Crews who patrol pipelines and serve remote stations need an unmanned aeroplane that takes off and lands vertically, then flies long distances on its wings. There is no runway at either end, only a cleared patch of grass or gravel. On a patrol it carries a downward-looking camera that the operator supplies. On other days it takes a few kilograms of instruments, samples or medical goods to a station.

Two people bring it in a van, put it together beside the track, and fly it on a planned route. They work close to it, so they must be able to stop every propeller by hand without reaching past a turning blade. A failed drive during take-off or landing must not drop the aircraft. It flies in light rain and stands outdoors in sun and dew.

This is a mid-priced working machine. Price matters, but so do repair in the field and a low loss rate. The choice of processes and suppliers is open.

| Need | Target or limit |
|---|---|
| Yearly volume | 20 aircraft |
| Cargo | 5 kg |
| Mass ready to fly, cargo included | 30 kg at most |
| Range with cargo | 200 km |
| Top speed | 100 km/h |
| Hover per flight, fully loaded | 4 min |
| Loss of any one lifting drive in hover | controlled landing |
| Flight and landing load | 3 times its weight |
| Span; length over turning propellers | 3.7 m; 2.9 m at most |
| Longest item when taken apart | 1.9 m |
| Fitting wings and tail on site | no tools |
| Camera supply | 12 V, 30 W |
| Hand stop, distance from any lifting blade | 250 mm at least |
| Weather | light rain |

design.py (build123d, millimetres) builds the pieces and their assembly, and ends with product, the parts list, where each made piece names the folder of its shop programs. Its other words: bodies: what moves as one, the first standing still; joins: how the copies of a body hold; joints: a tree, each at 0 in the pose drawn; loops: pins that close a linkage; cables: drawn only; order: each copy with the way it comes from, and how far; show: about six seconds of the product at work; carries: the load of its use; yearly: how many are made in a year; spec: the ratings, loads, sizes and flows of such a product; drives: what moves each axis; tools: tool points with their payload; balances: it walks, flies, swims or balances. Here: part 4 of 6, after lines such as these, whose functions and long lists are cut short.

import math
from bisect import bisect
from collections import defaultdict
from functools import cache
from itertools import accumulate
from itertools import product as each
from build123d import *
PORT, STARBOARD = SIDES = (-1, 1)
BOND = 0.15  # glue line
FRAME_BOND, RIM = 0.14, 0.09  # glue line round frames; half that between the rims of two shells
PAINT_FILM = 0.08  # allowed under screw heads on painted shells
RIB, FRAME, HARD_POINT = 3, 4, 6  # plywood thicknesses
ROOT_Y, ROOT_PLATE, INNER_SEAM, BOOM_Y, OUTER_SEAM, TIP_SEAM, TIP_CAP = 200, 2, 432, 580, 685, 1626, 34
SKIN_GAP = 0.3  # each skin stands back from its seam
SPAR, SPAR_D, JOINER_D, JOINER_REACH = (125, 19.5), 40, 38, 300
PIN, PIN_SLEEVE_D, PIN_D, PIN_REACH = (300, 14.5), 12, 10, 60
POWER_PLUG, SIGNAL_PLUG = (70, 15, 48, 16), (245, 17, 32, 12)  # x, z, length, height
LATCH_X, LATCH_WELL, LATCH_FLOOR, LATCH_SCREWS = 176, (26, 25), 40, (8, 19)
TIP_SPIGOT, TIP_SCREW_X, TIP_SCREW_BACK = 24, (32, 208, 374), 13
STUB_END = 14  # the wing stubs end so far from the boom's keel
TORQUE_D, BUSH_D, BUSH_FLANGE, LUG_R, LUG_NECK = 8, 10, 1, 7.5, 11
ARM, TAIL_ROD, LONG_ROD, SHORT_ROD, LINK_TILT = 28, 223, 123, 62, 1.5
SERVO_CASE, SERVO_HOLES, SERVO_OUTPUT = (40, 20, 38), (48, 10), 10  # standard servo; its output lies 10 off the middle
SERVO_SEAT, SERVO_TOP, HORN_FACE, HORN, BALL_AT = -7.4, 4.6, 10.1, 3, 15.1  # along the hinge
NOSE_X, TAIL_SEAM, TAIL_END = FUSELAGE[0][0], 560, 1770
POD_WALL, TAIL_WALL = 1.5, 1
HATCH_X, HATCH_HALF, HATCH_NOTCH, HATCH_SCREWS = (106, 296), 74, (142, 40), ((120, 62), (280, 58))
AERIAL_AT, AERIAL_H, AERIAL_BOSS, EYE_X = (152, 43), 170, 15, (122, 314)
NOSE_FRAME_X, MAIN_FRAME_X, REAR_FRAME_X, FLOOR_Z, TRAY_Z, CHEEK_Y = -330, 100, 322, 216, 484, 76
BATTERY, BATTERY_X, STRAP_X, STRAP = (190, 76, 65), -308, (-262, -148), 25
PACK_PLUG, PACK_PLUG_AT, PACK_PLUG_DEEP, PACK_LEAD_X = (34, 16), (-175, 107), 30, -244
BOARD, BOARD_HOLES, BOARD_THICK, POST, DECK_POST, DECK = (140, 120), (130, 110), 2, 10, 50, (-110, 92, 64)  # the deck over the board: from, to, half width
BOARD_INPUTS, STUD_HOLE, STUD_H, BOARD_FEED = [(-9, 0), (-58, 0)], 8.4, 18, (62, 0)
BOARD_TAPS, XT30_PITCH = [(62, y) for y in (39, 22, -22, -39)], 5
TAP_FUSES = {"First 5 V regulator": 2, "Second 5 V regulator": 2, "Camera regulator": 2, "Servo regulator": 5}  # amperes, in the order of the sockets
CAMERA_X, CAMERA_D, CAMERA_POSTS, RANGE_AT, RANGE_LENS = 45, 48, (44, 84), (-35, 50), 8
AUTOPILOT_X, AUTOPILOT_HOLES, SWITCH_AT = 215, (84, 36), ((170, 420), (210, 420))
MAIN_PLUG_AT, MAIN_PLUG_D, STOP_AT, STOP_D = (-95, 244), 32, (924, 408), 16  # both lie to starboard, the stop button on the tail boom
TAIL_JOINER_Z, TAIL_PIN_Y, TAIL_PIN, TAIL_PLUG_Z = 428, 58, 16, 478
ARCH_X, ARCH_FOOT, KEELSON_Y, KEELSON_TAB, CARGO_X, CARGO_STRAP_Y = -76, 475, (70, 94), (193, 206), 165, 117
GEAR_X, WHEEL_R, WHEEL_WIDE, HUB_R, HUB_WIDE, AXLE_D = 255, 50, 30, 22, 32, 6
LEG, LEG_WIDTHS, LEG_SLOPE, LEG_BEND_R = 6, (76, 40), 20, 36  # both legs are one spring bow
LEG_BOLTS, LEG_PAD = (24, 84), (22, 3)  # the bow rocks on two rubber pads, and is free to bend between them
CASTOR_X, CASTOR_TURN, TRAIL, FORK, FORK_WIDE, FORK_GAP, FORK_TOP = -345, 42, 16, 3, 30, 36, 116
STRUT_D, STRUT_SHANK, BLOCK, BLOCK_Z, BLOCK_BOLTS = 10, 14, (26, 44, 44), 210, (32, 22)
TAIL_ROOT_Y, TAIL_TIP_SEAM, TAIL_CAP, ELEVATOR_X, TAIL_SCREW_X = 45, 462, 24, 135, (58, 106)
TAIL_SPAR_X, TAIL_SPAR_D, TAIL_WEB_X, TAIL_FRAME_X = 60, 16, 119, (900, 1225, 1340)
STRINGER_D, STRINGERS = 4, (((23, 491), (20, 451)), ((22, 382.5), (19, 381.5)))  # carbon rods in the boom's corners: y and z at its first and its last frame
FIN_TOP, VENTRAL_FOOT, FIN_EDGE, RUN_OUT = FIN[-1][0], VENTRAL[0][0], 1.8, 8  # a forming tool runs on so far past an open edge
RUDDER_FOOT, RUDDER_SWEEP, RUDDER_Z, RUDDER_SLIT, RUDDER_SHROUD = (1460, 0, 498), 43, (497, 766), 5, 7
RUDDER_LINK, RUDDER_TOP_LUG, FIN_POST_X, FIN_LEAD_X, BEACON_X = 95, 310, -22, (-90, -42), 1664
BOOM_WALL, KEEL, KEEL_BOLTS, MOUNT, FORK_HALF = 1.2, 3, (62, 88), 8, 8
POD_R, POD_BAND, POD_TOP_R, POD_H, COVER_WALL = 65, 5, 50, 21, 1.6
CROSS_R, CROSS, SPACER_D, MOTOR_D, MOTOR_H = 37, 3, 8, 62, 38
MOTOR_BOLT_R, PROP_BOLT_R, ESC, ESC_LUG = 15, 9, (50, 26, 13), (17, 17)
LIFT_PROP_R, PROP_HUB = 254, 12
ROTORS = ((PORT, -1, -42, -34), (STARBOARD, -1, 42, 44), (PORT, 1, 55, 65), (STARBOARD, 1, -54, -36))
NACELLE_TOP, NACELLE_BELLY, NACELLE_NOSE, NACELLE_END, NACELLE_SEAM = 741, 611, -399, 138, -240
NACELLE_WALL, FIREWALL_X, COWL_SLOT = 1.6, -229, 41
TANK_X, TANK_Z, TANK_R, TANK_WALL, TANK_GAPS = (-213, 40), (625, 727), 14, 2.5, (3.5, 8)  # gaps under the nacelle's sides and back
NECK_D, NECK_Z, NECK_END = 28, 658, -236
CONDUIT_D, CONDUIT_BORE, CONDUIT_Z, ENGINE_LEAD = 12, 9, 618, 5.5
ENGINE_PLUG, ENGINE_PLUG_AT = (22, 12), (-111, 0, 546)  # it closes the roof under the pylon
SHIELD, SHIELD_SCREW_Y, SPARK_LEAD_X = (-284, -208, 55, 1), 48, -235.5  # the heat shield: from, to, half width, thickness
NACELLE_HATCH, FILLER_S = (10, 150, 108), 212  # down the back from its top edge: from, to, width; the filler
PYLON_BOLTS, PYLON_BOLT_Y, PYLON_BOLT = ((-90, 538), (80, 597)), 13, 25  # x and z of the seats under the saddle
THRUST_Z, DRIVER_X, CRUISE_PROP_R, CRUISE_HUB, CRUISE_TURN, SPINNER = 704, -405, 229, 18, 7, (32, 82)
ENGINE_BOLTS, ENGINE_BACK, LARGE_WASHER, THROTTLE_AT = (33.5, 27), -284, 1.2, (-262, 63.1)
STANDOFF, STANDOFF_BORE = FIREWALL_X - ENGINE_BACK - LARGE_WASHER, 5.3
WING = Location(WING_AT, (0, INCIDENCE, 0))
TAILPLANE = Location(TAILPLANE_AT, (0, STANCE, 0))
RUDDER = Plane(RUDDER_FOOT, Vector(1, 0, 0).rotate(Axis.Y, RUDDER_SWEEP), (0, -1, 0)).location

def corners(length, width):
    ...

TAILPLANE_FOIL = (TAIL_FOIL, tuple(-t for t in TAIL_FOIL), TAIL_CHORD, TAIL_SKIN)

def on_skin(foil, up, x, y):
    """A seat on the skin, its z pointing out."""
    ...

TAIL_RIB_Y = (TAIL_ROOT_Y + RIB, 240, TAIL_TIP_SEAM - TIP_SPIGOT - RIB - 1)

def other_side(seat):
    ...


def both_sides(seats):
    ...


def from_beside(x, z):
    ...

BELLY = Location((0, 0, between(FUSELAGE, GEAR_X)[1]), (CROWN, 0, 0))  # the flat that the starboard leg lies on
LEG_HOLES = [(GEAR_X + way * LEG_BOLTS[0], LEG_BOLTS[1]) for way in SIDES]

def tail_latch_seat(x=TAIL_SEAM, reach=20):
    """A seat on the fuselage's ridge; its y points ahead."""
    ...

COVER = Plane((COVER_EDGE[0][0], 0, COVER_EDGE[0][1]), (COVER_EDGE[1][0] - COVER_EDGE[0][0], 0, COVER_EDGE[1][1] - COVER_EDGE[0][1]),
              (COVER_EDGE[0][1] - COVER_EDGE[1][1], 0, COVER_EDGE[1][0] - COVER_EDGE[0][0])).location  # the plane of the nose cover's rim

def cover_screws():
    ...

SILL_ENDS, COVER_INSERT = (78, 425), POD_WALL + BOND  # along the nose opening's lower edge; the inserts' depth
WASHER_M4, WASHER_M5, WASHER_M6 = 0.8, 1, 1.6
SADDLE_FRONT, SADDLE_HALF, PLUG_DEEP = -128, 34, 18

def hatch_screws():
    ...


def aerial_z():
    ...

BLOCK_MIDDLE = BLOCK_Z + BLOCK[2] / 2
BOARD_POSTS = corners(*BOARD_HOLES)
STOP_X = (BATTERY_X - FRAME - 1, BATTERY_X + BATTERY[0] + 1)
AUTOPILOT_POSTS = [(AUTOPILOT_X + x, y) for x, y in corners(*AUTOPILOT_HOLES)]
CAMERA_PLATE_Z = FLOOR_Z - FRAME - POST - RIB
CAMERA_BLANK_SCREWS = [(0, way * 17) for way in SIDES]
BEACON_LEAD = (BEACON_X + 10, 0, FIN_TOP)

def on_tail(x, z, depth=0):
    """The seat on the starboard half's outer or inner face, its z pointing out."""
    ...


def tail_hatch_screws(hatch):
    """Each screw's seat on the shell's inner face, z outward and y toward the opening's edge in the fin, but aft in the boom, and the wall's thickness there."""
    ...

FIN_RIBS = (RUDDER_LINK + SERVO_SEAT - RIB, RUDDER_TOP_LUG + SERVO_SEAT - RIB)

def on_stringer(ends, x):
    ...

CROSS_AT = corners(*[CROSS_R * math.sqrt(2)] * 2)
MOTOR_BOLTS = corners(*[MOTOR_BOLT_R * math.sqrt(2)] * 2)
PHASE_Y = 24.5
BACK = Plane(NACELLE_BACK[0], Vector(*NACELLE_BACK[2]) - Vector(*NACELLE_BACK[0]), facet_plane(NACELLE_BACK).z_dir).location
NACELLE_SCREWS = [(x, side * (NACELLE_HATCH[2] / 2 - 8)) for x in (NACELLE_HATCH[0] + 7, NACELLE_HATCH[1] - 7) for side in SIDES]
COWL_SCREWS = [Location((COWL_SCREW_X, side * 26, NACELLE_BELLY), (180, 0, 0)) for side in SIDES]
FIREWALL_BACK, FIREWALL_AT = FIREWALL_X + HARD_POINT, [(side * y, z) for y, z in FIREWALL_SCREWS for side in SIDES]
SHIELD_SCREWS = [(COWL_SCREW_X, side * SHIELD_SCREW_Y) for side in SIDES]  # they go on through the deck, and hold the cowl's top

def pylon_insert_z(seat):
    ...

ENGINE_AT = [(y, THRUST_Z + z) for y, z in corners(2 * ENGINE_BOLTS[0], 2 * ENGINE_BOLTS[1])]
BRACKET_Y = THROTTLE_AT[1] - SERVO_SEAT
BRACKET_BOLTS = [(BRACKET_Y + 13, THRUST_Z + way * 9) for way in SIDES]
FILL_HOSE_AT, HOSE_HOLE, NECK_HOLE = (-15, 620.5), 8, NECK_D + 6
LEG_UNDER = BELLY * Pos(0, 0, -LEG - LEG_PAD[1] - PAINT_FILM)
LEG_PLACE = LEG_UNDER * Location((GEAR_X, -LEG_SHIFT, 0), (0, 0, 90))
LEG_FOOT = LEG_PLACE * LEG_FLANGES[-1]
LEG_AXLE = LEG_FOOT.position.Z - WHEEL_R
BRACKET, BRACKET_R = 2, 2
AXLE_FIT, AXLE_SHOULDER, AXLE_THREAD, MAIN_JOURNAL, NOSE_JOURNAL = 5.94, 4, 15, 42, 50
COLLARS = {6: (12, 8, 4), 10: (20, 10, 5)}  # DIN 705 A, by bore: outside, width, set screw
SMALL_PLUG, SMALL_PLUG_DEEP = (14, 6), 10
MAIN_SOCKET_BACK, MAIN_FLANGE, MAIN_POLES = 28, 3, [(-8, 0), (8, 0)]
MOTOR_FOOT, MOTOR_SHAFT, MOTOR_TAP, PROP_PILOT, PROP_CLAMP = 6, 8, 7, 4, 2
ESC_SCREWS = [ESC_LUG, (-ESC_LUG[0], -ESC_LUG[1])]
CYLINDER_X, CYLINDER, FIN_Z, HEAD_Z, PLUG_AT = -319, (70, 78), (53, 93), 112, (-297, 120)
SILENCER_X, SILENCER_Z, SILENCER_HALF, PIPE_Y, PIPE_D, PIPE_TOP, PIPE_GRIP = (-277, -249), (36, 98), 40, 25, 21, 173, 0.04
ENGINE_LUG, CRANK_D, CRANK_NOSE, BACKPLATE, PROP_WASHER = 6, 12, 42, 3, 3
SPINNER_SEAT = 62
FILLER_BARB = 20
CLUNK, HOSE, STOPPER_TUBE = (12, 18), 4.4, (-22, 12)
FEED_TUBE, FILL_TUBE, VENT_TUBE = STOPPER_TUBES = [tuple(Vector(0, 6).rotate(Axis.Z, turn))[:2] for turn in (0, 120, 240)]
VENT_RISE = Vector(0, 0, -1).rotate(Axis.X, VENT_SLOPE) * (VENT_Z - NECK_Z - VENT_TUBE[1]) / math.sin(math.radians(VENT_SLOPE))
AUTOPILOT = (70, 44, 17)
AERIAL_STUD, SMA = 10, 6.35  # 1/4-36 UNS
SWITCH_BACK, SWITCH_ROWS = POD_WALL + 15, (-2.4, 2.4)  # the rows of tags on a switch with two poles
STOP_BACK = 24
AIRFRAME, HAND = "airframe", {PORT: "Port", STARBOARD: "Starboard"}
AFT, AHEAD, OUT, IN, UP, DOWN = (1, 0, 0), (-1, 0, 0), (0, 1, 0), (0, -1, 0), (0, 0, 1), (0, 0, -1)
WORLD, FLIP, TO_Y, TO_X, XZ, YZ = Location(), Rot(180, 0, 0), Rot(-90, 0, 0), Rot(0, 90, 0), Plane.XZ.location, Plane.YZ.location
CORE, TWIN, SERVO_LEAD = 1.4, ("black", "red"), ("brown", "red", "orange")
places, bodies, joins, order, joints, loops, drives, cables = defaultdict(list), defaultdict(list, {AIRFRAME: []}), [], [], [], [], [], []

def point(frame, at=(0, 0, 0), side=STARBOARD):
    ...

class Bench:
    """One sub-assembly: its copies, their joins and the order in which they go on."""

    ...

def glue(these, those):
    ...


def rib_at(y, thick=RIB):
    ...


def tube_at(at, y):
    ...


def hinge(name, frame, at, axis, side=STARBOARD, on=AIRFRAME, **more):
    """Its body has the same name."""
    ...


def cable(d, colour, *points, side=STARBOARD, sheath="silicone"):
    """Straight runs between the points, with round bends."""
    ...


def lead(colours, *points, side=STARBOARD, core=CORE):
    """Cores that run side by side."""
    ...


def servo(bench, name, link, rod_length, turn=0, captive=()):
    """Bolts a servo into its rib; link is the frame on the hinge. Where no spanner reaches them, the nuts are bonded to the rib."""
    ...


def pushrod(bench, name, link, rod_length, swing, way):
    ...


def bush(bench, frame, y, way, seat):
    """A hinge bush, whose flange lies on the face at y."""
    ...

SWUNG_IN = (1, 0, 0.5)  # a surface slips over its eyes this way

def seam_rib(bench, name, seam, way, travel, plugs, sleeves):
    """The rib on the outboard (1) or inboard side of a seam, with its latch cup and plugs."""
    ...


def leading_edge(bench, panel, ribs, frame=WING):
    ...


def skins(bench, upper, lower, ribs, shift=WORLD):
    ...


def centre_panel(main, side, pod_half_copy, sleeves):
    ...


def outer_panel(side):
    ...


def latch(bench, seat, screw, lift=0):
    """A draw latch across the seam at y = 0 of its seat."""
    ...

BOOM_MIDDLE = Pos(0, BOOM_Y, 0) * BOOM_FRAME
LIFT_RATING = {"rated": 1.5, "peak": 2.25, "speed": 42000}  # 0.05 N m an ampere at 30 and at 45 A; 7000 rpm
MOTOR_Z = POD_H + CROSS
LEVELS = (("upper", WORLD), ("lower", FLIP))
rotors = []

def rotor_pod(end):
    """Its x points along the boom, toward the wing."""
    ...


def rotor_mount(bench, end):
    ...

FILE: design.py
def rotor_drives(bench, end, headings):
    """Both motors of a pod; the controllers and motors keep their hand on either side."""
    side, hand = bench.side, Bench(bench.name)
    hand.steps, pod = bench.steps, rotor_pod(end) if side == STARBOARD else other_side(rotor_pod(end))
    for (level, turn), heading, sense in zip(LEVELS, headings, (-side * end, side * end)):
        frame, name = pod * turn, f"{HAND[side]} {'front' if end < 0 else 'rear'} {level} rotor".lower()
        hand.put("Motor controller", frame, Pos(0, 0, MOUNT / 2))
        hand.put("Controller screw", frame, *(Pos(*at, MOUNT / 2 + 2) for at in ESC_SCREWS))
        hand.put("Rotor pod cover", frame)
        hand.put("Motor spacer", frame, *(Pos(*at, MOUNT / 2) for at in CROSS_AT))
        motor = Bench(f"{name} motor")
        base = frame * Pos(0, 0, MOTOR_Z)
        spin = Rot(0, 0, (heading - 90 - 90 * end) * (1 if level == "upper" else -1))
        pair = [motor.copy("Motor stator", base), motor.copy("Motor bell", base * spin, body=name)]
        motor.step(pair)
        motor.put("Cross plate", frame, Pos(0, 0, POD_H), way=DOWN)
        motor.put("Motor screw", frame, *(Pos(*at, POD_H) * FLIP for at in MOTOR_BOLTS), way=DOWN)
        hand.fit(motor, frame)
        hinge(name, base, (0, 0, MOTOR_H / 2), UP if level == "upper" else DOWN)
        drives.append({"joint": name, "by": pair, **LIFT_RATING})
        rotors.append((name, sense, base * spin * Pos(0, 0, MOTOR_H), level))
        for x, colour in zip((-4, 0, 4), ("black", "red", "yellow")):
            cable(3.4, colour, *(point(frame, p) for p in ((x, ESC[1] / 2, 10), (x, PHASE_Y, 10), (x, PHASE_Y, MOTOR_Z))))
    hand.put("Washer M4", pod, *(Pos(*at, MOTOR_Z) for at in CROSS_AT), travel=50)
    hand.put("Pod bolt", pod, *(Pos(*at, MOTOR_Z + WASHER_M4) for at in CROSS_AT), travel=90)
    hand.put("Lock nut M4", pod * FLIP, *(Pos(*at, MOTOR_Z) for at in CROSS_AT), travel=50)
    cable(2, "grey", *(point(pod, (-x, 0, z)) for x, z in ((ESC[0] / 2, 11), (48, 11), (48, -11), (ESC[0] / 2, -11))))


def lift_propellers(bench):
    for name, sense, seat, level in rotors:
        upright_seat = seat if level == "upper" else seat * Pos(0, 0, PROP_HUB) * FLIP
        bench.step([bench.copy("Anticlockwise propeller" if sense > 0 else "Clockwise propeller", upright_seat, body=name)], seat)
        bench.put("Propeller clamp", seat, Pos(0, 0, PROP_HUB), body=name)
        bench.put("Propeller screw", seat, *(Pos(0, way * PROP_BOLT_R, PROP_HUB + PROP_CLAMP) for way in SIDES), body=name)


def boom_module(side):
    bench, hand = Bench(f"{HAND[side]} boom".lower(), side), HAND[side]
    keel = bench.put("Boom keel", BOOM_MIDDLE, rib_at(-KEEL / 2, KEEL), thick=KEEL)
    for end in SIDES:
        rotor_mount(bench, end)
    sleeves = [bench.put(name, WING, tube_at(at, INNER_SEAM), way=IN, travel=130, glued=keel)[0] for name, at in (("Boom spar sleeve", SPAR), ("Boom pin sleeve", PIN))]
    stubs = []
    for way, seam, stub, plugs in ((-1, INNER_SEAM, "inner", [("Power plug", POWER_PLUG), ("Signal plug", SIGNAL_PLUG)]), (1, OUTER_SEAM, "outer", [("Signal plug", SIGNAL_PLUG)])):
        ribs = bench.put("Stub rib", WING, rib_at(BOOM_Y + way * (STUB_END + RIB / 2) - RIB / 2), way=(0, way, 0), travel=160, thick=RIB, glued=sleeves)
        ribs += seam_rib(bench, "Seam rib", seam, -way, way * 50, plugs, sleeves)
        ribs += leading_edge(bench, f"{stub.title()} stub", ribs)
        turned_about = Pos(0, seam + way * -SKIN_GAP + BOOM_Y + way * STUB_END, 0) if side == PORT else WORLD
        stubs.append(skins(bench, f"{hand} {stub} stub skin", f"{stub.title()} stub lower skin", ribs, turned_about))
    shells = []
    for way, stub in zip(SIDES, stubs):
        shells += bench.put("Right boom shell" if way * side > 0 else "Left boom shell", BOOM_MIDDLE, way=(0, way, 0), travel=170, glued=keel + stub + shells)
    bench.put("Wing joiner", WING, tube_at(SPAR, INNER_SEAM - JOINER_REACH), way=IN, travel=570, glued=sleeves[:1])
    bench.put("Incidence pin", WING, tube_at(PIN, INNER_SEAM - PIN_REACH), way=IN, travel=330, glued=sleeves[1:])
    for at, end, *headings in ROTORS:
        if at == side:
            rotor_drives(bench, end, headings)
    return bench


# ---------------------------------------------------------------- tail

ELEVATOR_LINK, RUDDER_LINK_FRAME = TAILPLANE * Pos(ELEVATOR_X, 0, 0), RUDDER * Pos(0, RUDDER_LINK, 0)
TAIL_SPAR_END, ELEVATOR_TUBE_END, RUDDER_TUBE = TAIL_RIB_Y[2] + RIB, TAIL_TIP_SEAM + RIB, (20, 300)
TAIL_JOINER_X = (REAR_FRAME_X + 1, TAIL_FRAME_X[0] + RIB)


def tail_core():
    """Frames, longerons, stringers and keel, with the fin's frame, the tailplane's spar and the elevator's drive."""
    bench = Bench("tail core")
    first, second, third = (Pos(x, 0, 0) * YZ for x in TAIL_FRAME_X)
    keel = bench.put("Tail keel", WORLD, rib_at(SERVO_SEAT - RIB))
    bush(bench, ELEVATOR_LINK, SERVO_SEAT - RIB, -1, keel)
    frames = bench.put("Third tail frame", WORLD, third, way=AHEAD, travel=130, glued=keel)
    frames += bench.put("Second tail frame", WORLD, second, way=AHEAD, glued=keel)
    servo(bench, "elevator", ELEVATOR_LINK, TAIL_ROD, captive=keel)
    spar = bench.put("Tailplane spar", TAILPLANE, tube_at((TAIL_SPAR_X, 0), -TAIL_SPAR_END), way=IN, travel=500, glued=keel)
    tube = bench.put("Elevator torque tube", ELEVATOR_LINK, Pos(0, -ELEVATOR_TUBE_END, 0) * TO_Y, way=IN, travel=520, body="elevator")
    horn = ELEVATOR_LINK * Pos(0, HORN_FACE, 0) * XZ
    bench.put("Elevator horn", horn, way=DOWN, travel=480, body="elevator", glued=tube)
    bench.put("Horn set screw", horn * Pos(0, TORQUE_D / 2 + 5, HORN) * TO_Y, body="elevator")
    pushrod(bench, "elevator", ELEVATOR_LINK, TAIL_ROD, (-25, 25), [(0, 3.5, 0), (260, 0, 0)])
    strips = bench.put("Upper longeron", WORLD, rib_at(-RIB / 2), travel=40, glued=frames)
    frames += bench.put("First tail frame", WORLD, first, way=DOWN, glued=strips)
    strips += bench.put("Lower longeron", WORLD, rib_at(-RIB / 2), way=DOWN, travel=40, glued=frames)
    for ends, side in each(STRINGERS, SIDES):
        a, b = (Vector(x, side * y, z) for x, y, z in (on_stringer(ends, at) for at in (TAIL_FRAME_X[0] - 1.5, TAIL_FRAME_X[2])))
        bench.put("Tail stringer", WORLD, Plane(a, z_dir=b - a).location, way=(0, side, 0), glued=frames)
    fin, ribs = fin_core()
    bench.fit(fin, RUDDER, OUT, 80)
    glue(ribs[:1], keel)
    joint = Bench("tail joint")
    face = Pos(TAIL_SEAM, 0, 0) * YZ
    seam = joint.put("Tail joint frame", face)
    joint.put("Guide pin", face, *(Pos(side * TAIL_PIN_Y, TAIL_JOINER_Z, -TAIL_PIN / 2) for side in SIDES), glued=seam)
    joint.put("Signal plug", face, Pos(0, TAIL_PLUG_Z) * FLIP, glued=seam)
    bench.fit(joint, WORLD, AHEAD)
    glue(seam, strips)
    bench.put("Tail joiner", WORLD, Pos(TAIL_JOINER_X[0], 0, TAIL_JOINER_Z) * TO_X, way=AHEAD, travel=370, glued=seam + frames[2:])
    return bench, seam + frames + strips + ribs, spar, tube


def fin_core():
    bench = Bench("fin core")
    post = bench.put("Fin post", RUDDER, Pos(FIN_POST_X, 0, 0) * YZ)
    ribs = []
    for rib, s in zip(("Rudder servo rib", "Upper fin rib"), FIN_RIBS):
        ribs += bench.put(rib, RUDDER, rib_at(s), way=AHEAD, travel=40, glued=post)
        bush(bench, RUDDER, s, -1, ribs[-1:])
    servo(bench, "rudder", RUDDER_LINK_FRAME, SHORT_ROD, 180)
    rudder = [bench.copy("Rudder", Rot(0, 12, 0), body="rudder")]
    bench.step(rudder, RUDDER, SWUNG_IN, 60)
    horn = bench.put("Horn", RUDDER_LINK_FRAME, Pos(0, HORN_FACE, 0) * XZ, way=DOWN, body="rudder", glued=rudder)
    bench.put("Rudder torque tube", RUDDER, Pos(0, RUDDER_TUBE[0], 0) * TO_Y, way=IN, travel=380, body="rudder", glued=rudder + horn)
    return bench, post + ribs


def tailplane(tail, side, half, spar, tube):
    bench = Bench("tailplane", side)
    bench.steps = tail.steps
    root = bench.put("Tail root rib", TAILPLANE, rib_at(TAIL_ROOT_Y), way=OUT, travel=440, thick=RIB, glued=half + spar)
    bench.put("Hinge bush", ELEVATOR_LINK * Pos(0, TAIL_RIB_Y[0], 0) * TO_Y, travel=440, glued=root)
    ribs = [bench.put("Tailplane rib", TAILPLANE, rib_at(y), way=OUT, travel=480 - y, thick=RIB, glued=spar)[0] for y in TAIL_RIB_Y]
    ribs += bench.put("Tailplane web", TAILPLANE, Pos(TAIL_WEB_X, 0, 0) * YZ, thick=RIB, glued=ribs) + leading_edge(bench, "Tailplane", ribs, TAILPLANE)
    turn = WORLD if side == STARBOARD else FLIP
    plain = Bench("tailplane")
    plain.steps = tail.steps
    plain.put("Elevator", ELEVATOR_LINK * turn, Rot(-42, 0, 0), way=OUT, travel=440, body="elevator", glued=tube)
    ribs += bench.put("Right tailplane skin" if side == STARBOARD else "Left tailplane skin", TAILPLANE, glued=ribs)
    bench.put("Left tailplane skin" if side == STARBOARD else "Right tailplane skin", TAILPLANE * FLIP, glued=ribs)
    cap = Bench(f"{HAND[side]} tailplane tip".lower())
    tip = cap.put("Tailplane tip", TAILPLANE * turn * Pos(0, TAIL_TIP_SEAM, 0))
    bush(cap, ELEVATOR_LINK * turn, TAIL_TIP_SEAM, -1, tip)
    bench.fit(cap, TAILPLANE, OUT, 50)
    bench.fasten("Cover screw", [TAILPLANE * on_skin(TAILPLANE_FOIL, up, x, TAIL_TIP_SEAM - TIP_SCREW_BACK) for x in TAIL_SCREW_X for up in SIDES], PAINT_FILM)


def latch_pad(bench, way, wall, half):
    return bench.put("Latch pad", WORLD, tail_latch_seat(TAIL_SEAM - way * LATCH_SCREWS[1], 6) * Pos(0, 0, -wall - 0.1), way=IN, travel=60, glued=half)


STOP = on_tail(*STOP_AT).location


def tail():
    bench = Bench("tail")
    right = bench.put("Starboard tail half", WORLD)
    hatches = {name: tail_hatch_screws(name) for name in ("Cone hatch", "Horn hatch", "Fin hatch")}
    for seat, _ in hatches["Fin hatch"]:
        bench.put("Hatch pad", seat, Pos(0, 0, -HARD_POINT - 0.1), way=DOWN, travel=60, glued=right)
    for name in ("Cone doubler", "Horn doubler"):
        bench.put(name, WORLD, way=IN, travel=60, glued=right)
    bench.put("Stop button", STOP, Pos(0, 0, PAINT_FILM), travel=50)
    bench.put("Stop button nut", STOP, Pos(0, 0, -TAIL_WALL - PAINT_FILM) * FLIP, way=DOWN, travel=40)
    core, inside, spar, tube = tail_core()
    bench.fit(core, WORLD, IN, 500)
    inside += [bench.put(name, WORLD, Pos(0, 0, z), way=IN)[0] for name, z in (("Fin foot rib", RUDDER_Z[0] - RIB), ("Fin head rib", RUDDER_Z[1]))]
    inside += bench.put("Ventral rib", WORLD, Pos(0, 0, VENTRAL_FOOT), way=IN) + (tip := bench.put("Fin tip rib", WORLD, Pos(0, 0, FIN_TOP - RIB), way=IN))
    glue(inside, right)
    inside += latch_pad(bench, -1, TAIL_WALL, right)
    left = bench.put("Port tail half", WORLD, way=IN, travel=500, glued=right + inside)
    for name, screws in hatches.items():
        bench.put(name, WORLD, way=OUT, travel=50)
        bench.fasten("Small screw", [seat * Pos(0, 0, wall) for seat, wall in screws], PAINT_FILM)
    pushrod(bench, "rudder", RUDDER_LINK_FRAME, SHORT_ROD, (-25, 25), [(0, 6, 0), (0, 0, -40)])
    bench.put("Beacon", Pos(BEACON_X, 0, FIN_TOP + RIM), glued=tip)
    tailplane(bench, PORT, left, spar, tube)
    tailplane(bench, STARBOARD, right, spar, tube)
    return bench


# ---------------------------------------------------------------- nacelle

CRANK = Pos(DRIVER_X, 0, THRUST_Z) * Rot(0, -90, 0) * Rot(0, 0, 90 + CRUISE_TURN)
THROTTLE_LINK = Pos(THROTTLE_AT[0], -THROTTLE_AT[1], THRUST_Z)
IGNITION, OPTO = ((56, 38, 20), (50, 648)), ((36, 20, 10), (-52, 652))  # size, and y and z on the firewall


def on_firewall(y, z):
    return Pos(FIREWALL_X, y, z) * Rot(0, -90, 0) * Rot(0, 0, 90)


def power_unit():
    bench, mirror_hand = Bench("power unit"), Bench("throttle", PORT)
    mirror_hand.steps = bench.steps
    wall = bench.put("Firewall", Pos(FIREWALL_X, 0, 0) * YZ)
    back = Pos(FIREWALL_BACK, 0, 0) * YZ
    bench.put("Throttle bracket", WORLD, Plane((THROTTLE_AT[0] - SHORT_ROD, BRACKET_Y, THRUST_Z), AFT, OUT).location, way=AHEAD)
    # The bolts turn their button heads to the tank, and their ends to the engine
    bench.put("Washer M4", back, *(Pos(at) for at in BRACKET_BOLTS))
    bench.put("Bracket bolt", back, *(Pos(*at, WASHER_M4) for at in BRACKET_BOLTS))
    bench.fasten("Lock nut M4", [on_firewall(*at) for at in BRACKET_BOLTS], BRACKET, travel=130)
    bench.put("T-nut", back, *(Pos(at) for at in ENGINE_AT), glued=wall)
    for name, at in (("Neck grommet", (0, NECK_Z)), ("Hose grommet", FILL_HOSE_AT)):
        bench.put(name, Pos(FIREWALL_X, 0, 0) * YZ, Pos(at), way=DOWN)
    bench.put("Tank cushion", back, Pos(0, FRONT_CUSHION_Z), glued=wall)
    servo(mirror_hand, "throttle", THROTTLE_LINK, SHORT_ROD, 180)
    bench.put("Ignition box", on_firewall(*IGNITION[1]), travel=130, glued=wall)
    bench.put("Ignition cut-out", on_firewall(*OPTO[1]), travel=130, glued=wall)
    seats = [on_firewall(*at) for at in ENGINE_AT]
    bench.fasten("Large washer M5", seats, travel=130)
    bench.fasten("Engine standoff", seats, LARGE_WASHER, travel=110)
    engine = [bench.copy("Engine", Pos(0, 0, THRUST_Z)), bench.copy("Crankshaft", CRANK, body="cruise propeller"),
              mirror_hand.copy("Throttle lever", THROTTLE_LINK * Pos(0, HORN_FACE, 0) * TO_Y, body="throttle"), bench.copy("Silencer", Pos(0, 0, THRUST_Z))]
    bench.step(engine, WORLD, [(-30, 0, 0), (0, 0, 150)])
    bench.fasten("Engine bolt", seats, LARGE_WASHER + STANDOFF + ENGINE_LUG, travel=140)
    pushrod(mirror_hand, "throttle", THROTTLE_LINK, SHORT_ROD, (-37, 38), [(0, 3.5, 0), (0, 0, -90)])
    for side in SIDES:
        stub = Pos(sum(SILENCER_X) / 2, side * PIPE_Y, THRUST_Z + SILENCER_Z[1])
        tube = bench.put("Exhaust tube", stub, pressed=engine[3:])
        joins.append([*bench.put("Exhaust clip", stub, Location((0, 0, 6), 40 * side), travel=80), *tube, "clamp"])
    hinge("cruise propeller", CRANK, (0, 0, -30), UP)
    drives.append({"joint": "cruise propeller", "by": engine[:2], "rated": 3.5, "peak": 4, "speed": 48000})
    return bench


# The pickup lies near the middle of the floor, which is 2 to 5 degrees nose down in level flight
CLUNK_AT, CUSHION_AT, FRONT_CUSHION_Z, TANK_PAD_S = (-112, 0, TANK_Z[0] + TANK_WALL + CLUNK[0] / 2), (-105, 30), 702, 82
STOPPER = Pos(NECK_END, 0, NECK_Z) * Rot(0, -90, 0) * Rot(0, 0, -90)


def nacelle_unit():
    bench, fuel, lid = Bench("nacelle"), Bench("fuel tank"), Bench("nacelle hatch")
    bay = bench.put("Nacelle", WORLD)
    bench.put("Insert M5", WORLD, *(Pos(x, side * PYLON_BOLT_Y, pylon_insert_z(seat)) * FLIP for x, seat in PYLON_BOLTS for side in SIDES), way=DOWN, travel=40, pressed=bay)
    bench.fasten("Insert M4", [on_firewall(*at) for at in FIREWALL_AT], -HARD_POINT, pressed=bay)
    bench.put("Filler cap", BACK * Pos(FILLER_S, 0), glued=bay)
    bench.put("Tank cushion", WORLD, *(Pos(CUSHION_AT[0], side * CUSHION_AT[1], NACELLE_BELLY + NACELLE_WALL) for side in SIDES), way=[(0, 0, 16), (-240, 0, 0)], glued=bay)
    tank = fuel.put("Fuel tank", WORLD)
    clunk = fuel.put("Fuel clunk", WORLD, Pos(CLUNK_AT) * TO_X, way=[(0, 0, NECK_Z - CLUNK_AT[2]), (-160, 0, 0)])
    joins.append([*clunk, *tank, "rests"])
    fuel.put("Tank stopper", STOPPER, way=[(0, 0, 23), (-VENT_TUBE[0], 0, 2), -VENT_RISE, (0, 0, 20)], pressed=tank)
    bench.fit(fuel, WORLD, AHEAD, 300)
    bench.fit(power_unit(), WORLD, AHEAD, 60)
    bench.fasten("Washer M4", [on_firewall(*at) for at in FIREWALL_AT], travel=180)
    bench.fasten("Firewall screw", [on_firewall(*at) for at in FIREWALL_AT], WASHER_M4, travel=180)
    bench.put("Lead seal", on_firewall(0, CONDUIT_Z), pressed=bay)
    lid.put("Tank pad", BACK, Pos(TANK_PAD_S, 0, -2) * FLIP, way=DOWN, glued=lid.put("Nacelle hatch", BACK, Pos(0, 0, -2)))
    bench.fit(lid, BACK)
    bench.put("Small screw", BACK, *(Pos(at) for at in NACELLE_SCREWS))
    bench.put("Cowl", WORLD, way=AHEAD, travel=240)
    bench.fasten("Cover screw", COWL_SCREWS)
    deck_top = Pos(0, 0, NACELLE_TOP + PAINT_FILM)
    bench.put("Heat shield", deck_top, way=AFT, travel=60)
    bench.put("Cover screw", deck_top, *(Pos(*at, SHIELD[3]) for at in SHIELD_SCREWS))
    return bench


def cruise_propeller(bench):
    z = 0
    for name, high in (("Spinner backplate", BACKPLATE), ("Cruise propeller", CRUISE_HUB), ("Propeller washer", PROP_WASHER), ("Lock nut M10", 0)):
        bench.put(name, CRANK, Pos(0, 0, z), travel=50, body="cruise propeller")
        z += high
    bench.put("Spinner", CRANK, travel=60, body="cruise propeller")
    bench.put("Spinner screw", CRANK, Pos(0, 0, SPINNER_SEAT), travel=60, body="cruise propeller")


# ---------------------------------------------------------------- landing gear

PLAY = 0.3


def collar(bench, d, place, body=AIRFRAME):
    bench.put(f"Collar {d}", place, body=body)
    _, wide, screw = COLLARS[d]
    bench.put(f"Collar screw M{screw}", place * Pos(d / 2 - (AXLE_D - AXLE_FIT) / 2 + screw, 0, wide / 2) * TO_X, body=body)


def wheel(bench, name, place, on=AIRFRAME, way=UP, travel=60):
    pair = [bench.copy("Wheel hub", place, body=name), bench.copy("Tyre", place, body=name)]
    bench.step(pair, place, way, travel)
    hinge(name, place, (0, 0, 0), UP, bench.side, on)


def main_gear(main):
    bench, seat = Bench("main gear"), LEG_FOOT * Pos(LEG_AXLE, 0, LEG)
    bench.put("Gear bow", LEG_PLACE)
    for side in SIDES:
        leg = Bench("leg", side)
        leg.steps = bench.steps
        leg.put("Gear pad", LEG_UNDER, Pos(0, 0, LEG), thick=LEG_PAD[1])
        leg.put("Main axle", seat)
        leg.put("Lock nut M6", seat * Pos(0, 0, -LEG) * FLIP)
        wheel(leg, f"{HAND[side]} wheel".lower(), seat * Pos(0, 0, AXLE_SHOULDER + PLAY + HUB_WIDE / 2))
        collar(leg, AXLE_D, seat * Pos(0, 0, AXLE_SHOULDER + 2 * PLAY + HUB_WIDE))
    main.fit(bench, WORLD, DOWN, 40)
    main.fasten("Leg bolt", both_sides([LEG_UNDER * Pos(at) * FLIP for at in LEG_HOLES]))


def nose_gear(main):
    bench, castor = Bench("nose gear"), Pos(CASTOR_X, 0, 0) * Rot(0, 0, CASTOR_TURN)
    axle = castor * Pos(TRAIL, -FORK_GAP / 2 - FORK, WHEEL_R) * TO_Y
    bench.put("Nose strut", castor, Pos(0, 0, FORK_TOP), body="castor")
    bench.put("Nose fork", castor, Plane((0, -FORK_GAP / 2 - FORK, WHEEL_R), UP, OUT).location, way=DOWN, body="castor")
    bench.put("Fork bolt", castor * Pos(0, 0, FORK_TOP - FORK) * FLIP, travel=90, body="castor")
    bench.put("Washer M6", axle, Pos(0, 0, FORK + 0.2), Pos(0, 0, FORK + FORK_GAP - WASHER_M6 - 0.2), way=OUT, body="castor")
    wheel(bench, "nose wheel", axle * Pos(0, 0, FORK + FORK_GAP / 2), "castor", OUT, 80)
    bench.put("Nose axle", axle, way=DOWN, travel=60, body="castor")
    collar(bench, AXLE_D, axle * Pos(0, 0, FORK_GAP + 2 * FORK), "castor")
    main.fit(bench, WORLD, DOWN, 110)
    collar(main, STRUT_D, Pos(CASTOR_X, 0, BLOCK_Z + BLOCK[2] + BUSH_FLANGE + 0.2) * Rot(0, 0, 90), "castor")
    hinge("castor", castor, (0, 0, BLOCK_MIDDLE), UP)


# ---------------------------------------------------------------- pod

FLOOR, TRAY = Pos(0, 0, FLOOR_Z), Pos(0, 0, TRAY_Z)
BOARD_PLACE = Pos(0, 0, FLOOR_Z + POST)
AUTOPILOT_Z = TRAY_Z + POST
# Cased units: size, deck and place
UNITS = {"Contactor": ((60, 40, 24), FLOOR, (12, 96)), "Current sensor": ((24, 40, 34), FLOOR, (-86, -55)),
         "First 5 V regulator": ((44, 24, 12), FLOOR, (72, 80)), "Second 5 V regulator": ((44, 24, 12), FLOOR, (72, 108)),
         "Servo regulator": ((44, 24, 12), FLOOR, (72, -80)), "Camera regulator": ((44, 24, 12), FLOOR, (72, -108)),
         "Telemetry radio": ((57, 30, 13), TRAY, (220, 52)), "Control receiver": ((40, 22, 10), TRAY, (220, -50)),
         "Backup battery": ((56, 30, 18), TRAY, (138, 52)), "Ignition battery": ((70, 36, 18), FLOOR, (-30, -104))}
PACK_PLUGS = {side: Plane((PACK_PLUG_AT[0], side * PACK_PLUG_AT[1], FLOOR_Z + PACK_PLUG[0] / 2), UP, AHEAD).location for side in SIDES}
IGNITION_PLUG = Plane((30, -104, FLOOR_Z + SMALL_PLUG[1] / 2), IN, AHEAD).location
CAMERA_SOCKET = Pos(CAMERA_X + 15, 0, CAMERA_PLATE_Z - SMALL_PLUG_DEEP) * FLIP * Rot(0, 0, 90)
MAIN_WALL = Plane(from_beside(*MAIN_PLUG_AT))
MAIN_SOCKET = Plane(MAIN_WALL.origin, MAIN_WALL.z_dir.cross(Vector(UP)), MAIN_WALL.z_dir).location
SATELLITE_AT = (290, -46)


def strap(bench, name, x, held):
    copy = bench.copy(name, FLOOR * Pos(x - STRAP / 2, 0, 0) * YZ)
    bench.steps.append({"put": [copy], "in_place": "wound"})
    joins.extend([copy, other, "tie"] for other in held)


def plug_pair(bench, name, face, deck_copy, travel=420):
    """The socket is bonded down, and the plug latches in it."""
    bench.step([socket := bench.copy(f"{name} socket", face), bench.copy(f"{name} plug", face * FLIP)], travel=travel)
    glue([socket], deck_copy)


def pod_core():
    bench = Bench("pod core")
    tray = bench.put("Battery tray", FLOOR * Pos(0, 0, -FRAME))
    frames = bench.put("Nose frame", Pos(NOSE_FRAME_X, 0, 0), YZ, way=AHEAD, glued=tray)
    frames += bench.put("Main frame", Pos(MAIN_FRAME_X, 0, 0), YZ, way=AFT, glued=tray)
    floor = bench.put("Cargo floor", FLOOR, Pos(0, 0, -FRAME), way=AFT, glued=frames[1:])
    keelsons = {side: [bench.put(name, WORLD, rib_at(side * (y + FRAME / 2) - FRAME / 2, FRAME), way=AFT, glued=floor + frames[1:])[0]
                       for name, y in zip(("Keelson", "Outer keelson"), KEELSON_Y)] for side in SIDES}
    shelf = Bench("avionics shelf")
    deck_copy = shelf.put("Avionics tray", TRAY * Pos(0, 0, -RIB))
    cheeks = [shelf.put("Spar cheek", WORLD, rib_at(side * (CHEEK_Y + FRAME / 2) - FRAME / 2, FRAME), way=(0, side, 0), glued=deck_copy)[0] for side in SIDES]
    shelf.put("Damper", TRAY, *(Pos(at) for at in AUTOPILOT_POSTS), travel=140)
    shelf.put("Lock nut M3", TRAY, *(Pos(*at, -RIB) * FLIP for at in AUTOPILOT_POSTS), way=DOWN)
    shelf.put("Autopilot", Pos(AUTOPILOT_X, 0, AUTOPILOT_Z), travel=130)
    shelf.put("Lock nut M3", Pos(0, 0, AUTOPILOT_Z + 3), *(Pos(at) for at in AUTOPILOT_POSTS), travel=130)
    shelf.put("Satellite receiver", TRAY * Pos(SATELLITE_AT), travel=130, glued=deck_copy)
    for name, (_, level, at) in UNITS.items():
        (shelf if level is TRAY else bench).put(name, level * Pos(at), travel=130 if level is TRAY else 420, glued=deck_copy if level is TRAY else tray)
    bench.fit(shelf, WORLD, AFT, 240)
    frames += bench.put("Rear frame", Pos(REAR_FRAME_X, 0, 0), YZ, way=AFT, glued=floor)
    glue(cheeks, frames[1:])
    glue(keelsons[PORT] + keelsons[STARBOARD], frames[2:])
    eye = bench.put("Rear lifting eye", WORLD, rib_at(-ROOT_PLATE / 2, ROOT_PLATE), travel=90, glued=frames[2:])
    ledges = bench.put("Hatch ledge", WORLD, travel=60, glued=cheeks)
    sleeves = bench.put("Centre spar sleeve", WING, tube_at(SPAR, -INNER_SEAM), way=OUT, travel=620, glued=cheeks)
    sleeves += bench.put("Centre pin sleeve", WING, tube_at(PIN, -INNER_SEAM), way=OUT, travel=620, glued=cheeks + eye)
    tube = bench.put("Tail sleeve", WORLD, Pos(REAR_FRAME_X, 0, TAIL_JOINER_Z) * TO_X, way=AFT, glued=frames[2:])
    joint, face = Bench("pod joint"), Pos(TAIL_SEAM, 0, 0) * YZ
    seam = joint.put("Pod joint frame", face, Pos(0, 0, -FRAME))
    joint.put("Signal socket", face, Pos(0, TAIL_PLUG_Z), way=DOWN, glued=seam)
    bench.fit(joint, WORLD, AFT, 40)
    glue(seam, tube)
    nose = Bench("nose bearing")
    bearing = nose.put("Nose block", Pos(CASTOR_X, 0, BLOCK_Z))
    nose.fasten("Strut bush", [Pos(CASTOR_X, 0, BLOCK_Z) * FLIP, Pos(CASTOR_X, 0, BLOCK_Z + BLOCK[2])], pressed=bearing)
    bench.fit(nose, WORLD, AHEAD)
    bolts = [Pos(y, BLOCK_MIDDLE + z) for y, z in corners(*BLOCK_BOLTS)]
    bench.put("Block bolt", Pos(NOSE_FRAME_X - BLOCK[0], 0, 0) * YZ, *(at * FLIP for at in bolts), way=DOWN, travel=50)
    for name, lift in (("Washer M4", 0), ("Lock nut M4", WASHER_M4)):
        bench.put(name, Pos(NOSE_FRAME_X + HARD_POINT + lift, 0, 0) * YZ, *bolts, way=[(0, 0, 12), (0, 400, 0)])
    bench.put("Battery stop", FLOOR, *(Pos(x, 0, 0) * YZ for x in STOP_X), travel=420, glued=tray)
    camera, under = Bench("camera mount"), Pos(CAMERA_X, 0, CAMERA_PLATE_Z)
    posts = [Pos(at) for at in corners(*CAMERA_POSTS)]
    camera.put("Camera socket", WORLD, CAMERA_SOCKET, way=DOWN, glued=camera.put("Camera plate", under))
    camera.put("Camera blank", under, way=DOWN)
    camera.put("Cover screw", under, *(Pos(*at, RIB) for at in CAMERA_BLANK_SCREWS))
    camera.put("Damper", under * Pos(0, 0, RIB), *posts)
    camera.put("Lock nut M3", under, *(at * FLIP for at in posts), way=DOWN, travel=40)
    bench.fit(camera, WORLD, DOWN, 60)
    bench.put("Lock nut M3", FLOOR * Pos(CAMERA_X, 0), *posts, travel=420)
    bench.put("Board post", FLOOR, *(Pos(at) for at in BOARD_POSTS), travel=420)
    bench.put("Lock nut M3", FLOOR, *(Pos(*at, -FRAME) * FLIP for at in BOARD_POSTS), way=DOWN, travel=50)
    bench.put("Power board", BOARD_PLACE, travel=420)
    bench.put("Deck post", BOARD_PLACE, *(Pos(*at, BOARD_THICK) for at in BOARD_POSTS), travel=420)
    for face in PACK_PLUGS.values():
        plug_pair(bench, "Pack", face, tray)
    plug_pair(bench, "Ignition", IGNITION_PLUG, tray)
    bench.put("Rangefinder", FLOOR * Pos(*RANGE_AT, -FRAME), way=DOWN, travel=50, glued=tray)
    over_board = BOARD_PLACE * Pos(0, 0, BOARD_THICK + DECK_POST)
    bench.put("Board deck", over_board, travel=420)
    bench.put("Deck screw", over_board, *(Pos(*at, RIB) for at in BOARD_POSTS), travel=420)
    strap(bench, "Cargo strap", CARGO_X, floor)
    return bench, tray + frames + floor + seam + ledges + eye, sleeves, keelsons


def pod_side(side):
    bench, hand = Bench(f"{HAND[side]} pod side".lower(), side), HAND[side]
    half = bench.put(f"{hand} pod half", WORLD)
    gear = Bench(f"{hand} gear plate".lower(), side)
    seat = BELLY * Pos(0, 0, POD_WALL + BOND)
    plate = gear.put("Gear plate", seat, thick=HARD_POINT)
    gear.put("T-nut", seat, *(Pos(*at, HARD_POINT) for at in LEG_HOLES), glued=plate)
    bench.fit(gear, BELLY, IN, 120)
    glue(plate, half)
    ledges = bench.put(f"{hand} cover sill", WORLD, way=IN, travel=180, glued=half)
    lap = Bench(f"{hand} cover lap".lower(), side)
    ledges += lap.put(f"{hand} cover lap", WORLD)
    lap.fasten("Insert M4", cover_screws()[1::2], -COVER_INSERT, pressed=ledges[1:])
    bench.fit(lap, WORLD, IN, 180)
    glue(ledges[1:], half)
    shared = []
    if side == STARBOARD:
        roof = Bench("pylon support")
        shared += roof.put("Pylon saddle", WORLD)
        plug_pair(roof, "Engine", Pos(ENGINE_PLUG_AT), shared, 50)
        shared += roof.put("Pylon arch", WORLD, Pos(ARCH_X, 0, 0) * YZ, way=DOWN, glued=shared)
        bench.fit(roof, WORLD, IN, 140)
        glue(shared, half)
        shared += bench.put("Nose sill", WORLD, way=IN, travel=140, glued=half)
        shared += latch_pad(bench, 1, POD_WALL, half)
        for name, at in zip(("Ignition switch", "Arming switch"), SWITCH_AT):
            bench.put(name, from_beside(*at), way=DOWN, travel=200)
            bench.put("Switch nut", from_beside(*at), travel=80)
        pair = [bench.copy(name, MAIN_SOCKET * Pos(0, 0, PAINT_FILM + z)) for name, z in (("Main plug", MAIN_FLANGE), ("Main socket", 0))]
        bench.step(pair, MAIN_SOCKET, travel=60)
        joins.append([*pair, "press"])
        bench.put("Main socket nut", MAIN_SOCKET, Pos(0, 0, -POD_WALL - 0.25) * FLIP, way=DOWN, travel=50)
        ledges += shared[2:3]
    return bench, half, plate, shared, ledges


def top_hatch():
    bench = Bench("top hatch")
    bench.put("Top hatch", WORLD)
    seats = [Pos(AERIAL_AT[0], side * AERIAL_AT[1], aerial_z()) for side in SIDES]
    bench.put("Aerial", WORLD, *seats, travel=40)
    bench.put("Aerial nut", WORLD, *(seat * Pos(0, 0, -6) * FLIP for seat in seats), way=DOWN, travel=40)
    return bench


COVER_WAY = [(-24, 0, 0), (-60, 0, 30), (-480, 0, 0)]

def aircraft():
    """Every machine screw that has no lock nut goes in with threadlocker. Joiners, pins and their plugs are bonded while they are mated."""
    bench = Bench("aircraft")
    core, frames, sleeves, keelsons = pod_core()
    bench.fit(core)
    nose_gear(bench)
    halves, shared, ledges = {}, [], []
    for side in SIDES[::-1]:
        sub, halves[side], plate, more, rim = pod_side(side)
        bench.fit(sub, WORLD, (0, side, 0), 520)
        glue(frames + shared, halves[side])
        glue(keelsons[side], plate)
        shared, ledges = more + halves[side], ledges + rim
    bench.put("Cover seal", COVER, COVER.inverse(), way=COVER_WAY, glued=ledges)
    bench.put("Hatch seal", WORLD, glued=["Hatch ledge-1"])
    main_gear(bench)
    for side in SIDES:
        centre_panel(bench, side, halves[side], sleeves)
    bench.fit(tail(), WORLD, AFT, 260)
    latch(bench, tail_latch_seat(), "Latch screw", 2 * BOND + PAINT_FILM)
    bench.fit(nacelle_unit(), WORLD, UP, 140)
    for x, seat in PYLON_BOLTS:
        for name, z in (("Washer M5", seat), ("Pylon bolt", seat - WASHER_M5)):
            bench.put(name, Pos(x, 0, z), *(Pos(0, side * PYLON_BOLT_Y) * FLIP for side in SIDES), way=[(0, 0, 350 - z), (-620, 0, 0)])
    for side in SIDES:
        wing = Bench("wing", side)
        wing.steps = bench.steps
        wing.fit(boom_module(side), WING, OUT, JOINER_REACH + 20)
        wing.fit(outer_panel(side), WING, OUT, JOINER_REACH + 20)
        for seam in (INNER_SEAM, OUTER_SEAM):
            latch(wing, WING * Pos(LATCH_X, seam, LATCH_FLOOR), "Small screw")
    packs = [bench.put("Lift battery", FLOOR, Pos(BATTERY_X + BATTERY[0] / 2, side * (BATTERY[1] / 2 + 0.5)), way=[(0, 0, 130), (-400, 0, 0)])[0] for side in SIDES]
    for x in STRAP_X:
        strap(bench, "Battery strap", x, packs + frames[:1])
    cover = Bench("nose cover")
    shells = cover.put("Port cover half", WORLD)
    shells += cover.put("Cover strap", WORLD, way=OUT, glued=shells)
    cover.put("Starboard cover half", WORLD, way=OUT, glued=shells)
    bench.fit(cover, COVER, COVER_WAY)
    bench.fasten("Thumb screw", cover_screws(), PAINT_FILM)
    bench.fit(top_hatch(), WORLD, [(60, 0, 10), (0, 0, 250)])
    bench.steps[-1]["turn"] = {"at": [HATCH_X[0], 0, NACELLE_BELLY - 5], "axis": list(IN), "angle": 7}
    bench.fasten("Cover screw", hatch_screws())
    cruise_propeller(bench)
    lift_propellers(bench)
    order.extend(bench.steps)


aircraft()


# ---------------------------------------------------------------- wiring

TRUNK, MOTOR_WIRE = 9, 3.8  # 25 and 4 mm2 of copper


def on_board(x, y, up=0):
    return point(BOARD_PLACE, (x, y, BOARD_THICK + up))


def on_unit(name, u=0, v=0, w=1, out=(0, 0, 0)):
    """A place on a cased unit, in shares of its half length, half width and height."""
    (length, width, high), level, (x, y) = UNITS[name]
    return point(level, (x + u * length / 2 + out[0], y + v * width / 2 + out[1], w * high + out[2]))


def over(a, b, z):
    """From a terminal up, across at that height, and down on another."""
    return a, (*a[:2], z), (*b[:2], z), b


def pilot(k, side):
    """A socket on the autopilot's carrier."""
    return AUTOPILOT_X + math.copysign(27, k), side * (3 + 4 * (abs(k) - 1)), AUTOPILOT_Z + AUTOPILOT[2]


def up_the_wall(x, side, inward=0):
    """Wires climb the pod's sides, and leave the middle free for the cargo."""
    return [(x, side * (y - inward), z) for y, z in ((132, 276), (136, 330), (104, 500))]


def wire_battery():
    """Both packs have plus on the upper pole of their plugs. The starboard pack gives plus and the port pack minus; their other poles are linked."""
    (x, lane), pole = PACK_PLUG_AT, (PACK_PLUG[0] - 4) / 4
    low, high = (FLOOR_Z + PACK_PLUG[0] / 2 + way * pole for way in SIDES)
    front, back, top = x - PACK_PLUG_DEEP, x + PACK_PLUG_DEEP, FLOOR_Z + PACK_PLUG[0]
    for side in SIDES:
        for z, colour in zip((low, high), ("black", "red")):
            cable(TRUNK, colour, (PACK_LEAD_X, BATTERY[1] + 0.5, z), (PACK_LEAD_X, lane, z), (front, lane, z), side=side)
        cable(4, "grey", (PACK_LEAD_X + 20, BATTERY[1] + 0.5, 266), (PACK_LEAD_X + 20, lane, 266), (x - 15, lane, 266), (x - 15, lane, top), side=side)
        monitor = on_unit("Current sensor", -0.5, side * 0.6)
        cable(4, "grey", (x + 15, side * lane, top), (x + 15, side * lane, 268), (monitor[0], side * 96, 268), (*monitor[:2], 268), monitor)
    cable(TRUNK, "blue", (back, lane, low), (-106, lane, low), (-106, -lane, high), (back, -lane, high))
    sensor_x, studs_z = on_unit("Current sensor")[0], on_board(0, 0, STUD_H - TRUNK / 2)[2]
    cable(TRUNK, "black", (back, -lane, low), (sensor_x, -lane, low), (*on_unit("Current sensor", 0, -1)[:2], low))
    cable(TRUNK, "black", (*on_unit("Current sensor", 0, 1)[:2], high), (sensor_x, -19, high), (*BOARD_INPUTS[1], studs_z))
    near, far = sorted(point(MAIN_SOCKET, (*at, -MAIN_SOCKET_BACK - TRUNK / 2)) for at in MAIN_POLES)
    live, switched = (on_unit("Contactor", u, 0, out=(0, 0, TRUNK / 2)) for u in (-0.7, 0.7))
    cable(TRUNK, "red", (back, lane, high), (back + 10, lane, high), near)
    cable(TRUNK, "red", far, (-45, live[1], live[2] + 2), live)
    cable(TRUNK, "red", switched, (switched[0], 0, switched[2]), (*BOARD_INPUTS[0], studs_z))
    cable(2.6, "red", *over(on_unit("Contactor", -0.7, -0.5), on_board(BOARD_FEED[0], XT30_PITCH / 2), 256))


def wire_supply():
    for k, ((x, y), name) in enumerate(zip(BOARD_TAPS, TAP_FUSES)):
        for way, colour in zip(SIDES, ("black", "red")):
            cable(2, colour, *over(on_board(x, y + way * XT30_PITCH / 2), on_unit(name, -0.8, way * 0.3), 251 + 1.5 * way + 6 * (k in (1, 2))))
    for k, (name, side, core) in enumerate((("First 5 V regulator", STARBOARD, CORE), ("Second 5 V regulator", STARBOARD, CORE), ("Servo regulator", PORT, 2.6))):
        start, end = on_unit(name, 0.7), pilot(-(3, 4, 3)[k], side)
        lead(TWIN, start, (*start[:2], 244), *up_the_wall(94, side, 6 * (k % 2)), (94, side * 40, 526 + 5 * (k % 2)), (end[0], end[1], 532), end, core=core)
    start, end = on_unit("Current sensor", 0.5), pilot(-5, STARBOARD)
    cable(3.2, "grey", start, (*start[:2], 274), (-60, -126, 274), *up_the_wall(94, PORT, 6), (94, -40, 531), (*end[:2], 550), end)
    start, end = on_unit("Camera regulator", -0.2), point(CAMERA_SOCKET, (0, SMALL_PLUG[1] / 2, -SMALL_PLUG_DEEP / 2))
    cable(2.4, "grey", start, (*start[:2], 238), (42, -82, 238), (38, -68, 221), (38, 0, 221), (CAMERA_X - 2, 0, end[2]), end)
    end = pilot(-4, PORT)
    cable(2.5, "grey", (RANGE_AT[0], RANGE_AT[1] - 9, 198), (RANGE_AT[0], -10, 198), (RANGE_AT[0], -10, 221), (86, -14, 221), (86, -60, 250), *up_the_wall(94, PORT, 11), (94, -34, 538), (*end[:2], 538), end)
    lead(TWIN, *over(on_unit("Backup battery", 0.7), pilot(-2, STARBOARD), 520), core=2)


def from_switch(at, tag=0, row=0):
    seat, x = from_beside(*at), at[0] + 12 + tag
    return point(seat, (tag, row, -SWITCH_BACK)), point(seat, (tag, row, -SWITCH_BACK - 22)), (x, 92 - row, 530 - row), (x, 60, 534 - row)


def wire_avionics():
    for name, k, side in (("Telemetry radio", 5, STARBOARD), ("Control receiver", 5, PORT)):
        cable(2.5, "grey", *over(pilot(k, side), on_unit(name, 0.6), 526))
    cable(2.5, "grey", *over(pilot(4, PORT), (*SATELLITE_AT, TRAY_Z + 16), 532))
    for side in SIDES:
        start, end = on_unit("Telemetry radio", -0.8, side * 0.5), (AERIAL_AT[0], side * AERIAL_AT[1], aerial_z() - AERIAL_STUD)
        cable(2, "black", start, (*start[:2], 545), (*end[:2], 570), end)


def to_tail(y, z=520):
    """From the avionics bay to a pole of the tail's socket."""
    return (350, y, z), (480, y, TAIL_PLUG_Z), (TAIL_SEAM - PLUG_DEEP, y, TAIL_PLUG_Z)


def in_tail(y):
    return (TAIL_SEAM + PLUG_DEEP, y, TAIL_PLUG_Z), (800, y, 466), (TAIL_FRAME_X[0] + 12, y, 466)


def wire_stop():
    """The contactor's loop runs through the arming switch and one pole of the stop button; the other pole is in the ignition's plus.
    The arming switch's second pole switches the backup battery on."""
    def from_contactor(k):
        start = on_unit("Contactor", 0.25 * k, 0.8)
        return start, (*start[:2], 256), *up_the_wall(94, STARBOARD, 11 + 3 * k), (94, 30 - 3 * k, 540), (150, 30 - 3 * k, 540)

    loop, backup = SWITCH_ROWS
    cable(CORE, "yellow", *from_contactor(0), *from_switch(SWITCH_AT[1], -3, loop)[::-1])
    cable(CORE, "yellow", *from_switch(SWITCH_AT[1], 3, loop), *to_tail(13, 530))
    for way in SIDES:
        end = on_unit("Backup battery", 0.2, -0.2 * way)
        cable(CORE, "blue", *from_switch(SWITCH_AT[1], 3 * way, backup), (*end[:2], 524), end)
    cable(CORE, "yellow", *from_contactor(1), *to_tail(11, 530))
    end = on_unit("Control receiver", -0.6)
    cable(2.5, "grey", *from_contactor(2), (*end[:2], 540), end)
    cable(CORE, "red", *from_switch(SWITCH_AT[0], 3), *to_tail(9, 534))
    for y, colour in zip((13, 11, 9, 7), ("yellow", "yellow", "red", "red")):
        tag = 10 - y
        cable(CORE, colour, *in_tail(y), point(STOP, (0, tag, -STOP_BACK - 14)), point(STOP, (0, tag, -STOP_BACK)))


def wire_engine():
    (x, _, face), back = ENGINE_PLUG_AT, SMALL_PLUG_DEEP
    to_socket = lambda y: [(80, y, 512), (-50, y, 496), (x, y, 496), (x, y, face - PLUG_DEEP)]
    for way, colour in zip(SIDES, ("black", "red")):
        start = point(IGNITION_PLUG, (2.5 * way, 0, back))
        cable(CORE, colour, (on_unit("Ignition battery", 1)[0], *start[1:]), start)
        start = point(IGNITION_PLUG, (2.5 * way, 0, -back))
        climb = start, (46, *start[1:]), (46, start[1], 250), *up_the_wall(86, PORT, 15 + 2 * way)
        if colour == "red":
            cable(CORE, colour, *climb, (86, -30, 544), (160, -10, 544), *from_switch(SWITCH_AT[0], -3)[::-1])
        else:
            cable(CORE, colour, *climb, (86, -50, 520), *to_socket(-3.6)[1:])
    cable(CORE, "red", *to_tail(7, 534)[::-1], (120, 3.6, 534), *to_socket(3.6))
    for y, start in ((1.2, pilot(-1, PORT)), (-1.2, pilot(-2, PORT))):
        cable(2.4, "grey", start, (*start[:2], 526), *to_socket(y))
    # One sheathed lead runs from the engine's plug through the conduit, and parts in the cowl
    fork = (-252, 0, CONDUIT_Z)
    cable(ENGINE_LEAD, "black", (x, 0, face + PLUG_DEEP), (x, 0, CONDUIT_Z), fork, sheath="rubber")
    opto, ignition = (FIREWALL_X - OPTO[0][2], *OPTO[1]), (FIREWALL_X - IGNITION[0][2], *IGNITION[1])
    servo_end = (THROTTLE_AT[0] - SHORT_ROD + 20, THROTTLE_AT[1] - SERVO_TOP + SERVO_CASE[2] - 4, THRUST_Z - SERVO_CASE[1] / 2)
    lead(TWIN, fork, (-286, -4, 620), (-286, -56, 648), (opto[0], -56, 648))
    lead(SERVO_LEAD, fork, (-292, -3, 622), (-292, -47, 657), (opto[0], -47, 657))
    lead(SERVO_LEAD, fork, (-270, 4, 620), (-296, 60, 650), (*servo_end[:2], 672), servo_end)
    lead(TWIN, (opto[0], -40, 646), (-296, -40, 646), (-296, 30, 640), (ignition[0], 30, 640))
    cable(2.5, "grey", (ignition[0], 28, 660), (-275, 28, 660), (-365, 8, 664), (-370, 0, 678), (-370, 0, THRUST_Z - 14.6))
    tip = (PLUG_AT[0] + 7, 0, THRUST_Z + PLUG_AT[1] + 6)
    cable(5, "grey", tip, (tip[0] + 14, 0, tip[2] + 12), (SPARK_LEAD_X, 0, tip[2] + 4), (SPARK_LEAD_X, 0, 722), (-239, 52, 696), (-239, 52, IGNITION[1][1] + IGNITION[0][1] / 2))


def fuel_hoses():
    """Of 3 bore, in FKM: clunk to stopper to carburettor; filler to stopper; and from the stopper's vent tube to the cowl's drain."""
    inner, outer = ({at: point(STOPPER, (*at, z)) for at in STOPPER_TUBES} for z in STOPPER_TUBE)
    ahead = lambda at, x: (x, *outer[at][1:])
    barb, under = point(BACK, (FILLER_S, 0, -FILLER_BARB)), point(BACK, (FILLER_S, 0, -45))
    hoses = ([(CLUNK_AT[0] - CLUNK[1] / 2, *CLUNK_AT[1:]), (-145, *CLUNK_AT[1:]), ahead(FEED_TUBE, -198), inner[FEED_TUBE]],
             [outer[FEED_TUBE], ahead(FEED_TUBE, -266), (-266, 0, THRUST_Z - 15)],
             [barb, under, (-20, -13, under[2]), (-190, -13, FILL_HOSE_AT[1]), (-210, *FILL_HOSE_AT), (-266, *FILL_HOSE_AT), ahead(FILL_TUBE, -266), outer[FILL_TUBE]],
             [outer[VENT_TUBE], ahead(VENT_TUBE, -276), (-276, 20, NACELLE_BELLY)])
    for hose in hoses:
        cable(HOSE, "yellow", *hose, sheath="rubber")


def wire_tail():
    lanes = (-8, -3, 2)
    for k, y in enumerate(lanes):
        start = pilot(1 + k, STARBOARD)
        run = start, (*start[:2], 524), *to_tail(y)
        lead(SERVO_LEAD, *run) if k < 2 else cable(2.4, "grey", *run)
    aft = lambda k: (*in_tail(lanes[k]), (TAIL_FRAME_X[1] - 20, 5 + 6 * k, 437 if k else 428), (TAIL_FRAME_X[1] + 6, 5 + 6 * k, 437 if k else 428))
    behind = TAIL_FRAME_X[2] + 10
    lead(SERVO_LEAD, *aft(0), (1248, 0, 426), point(ELEVATOR_LINK, (-TAIL_ROD - 30, 0, 0)))
    lead(SERVO_LEAD, *aft(1), (behind + 8, 9, 437), (behind + 30, 0, 500), point(RUDDER, (-62, -20, 0)), point(RUDDER, (-52, RUDDER_LINK + SERVO_TOP - SERVO_CASE[2], 0)))
    through_ribs = [point(RUDDER, (x, s + 15 * way, 0)) for x, s in zip(FIN_LEAD_X, FIN_RIBS) for way in SIDES]
    cable(2.4, "grey", *aft(2), (behind, 15, 437), (behind, 0, 490), (behind + 4, 0, 528), *through_ribs, (*BEACON_LEAD[:2], 800), BEACON_LEAD)
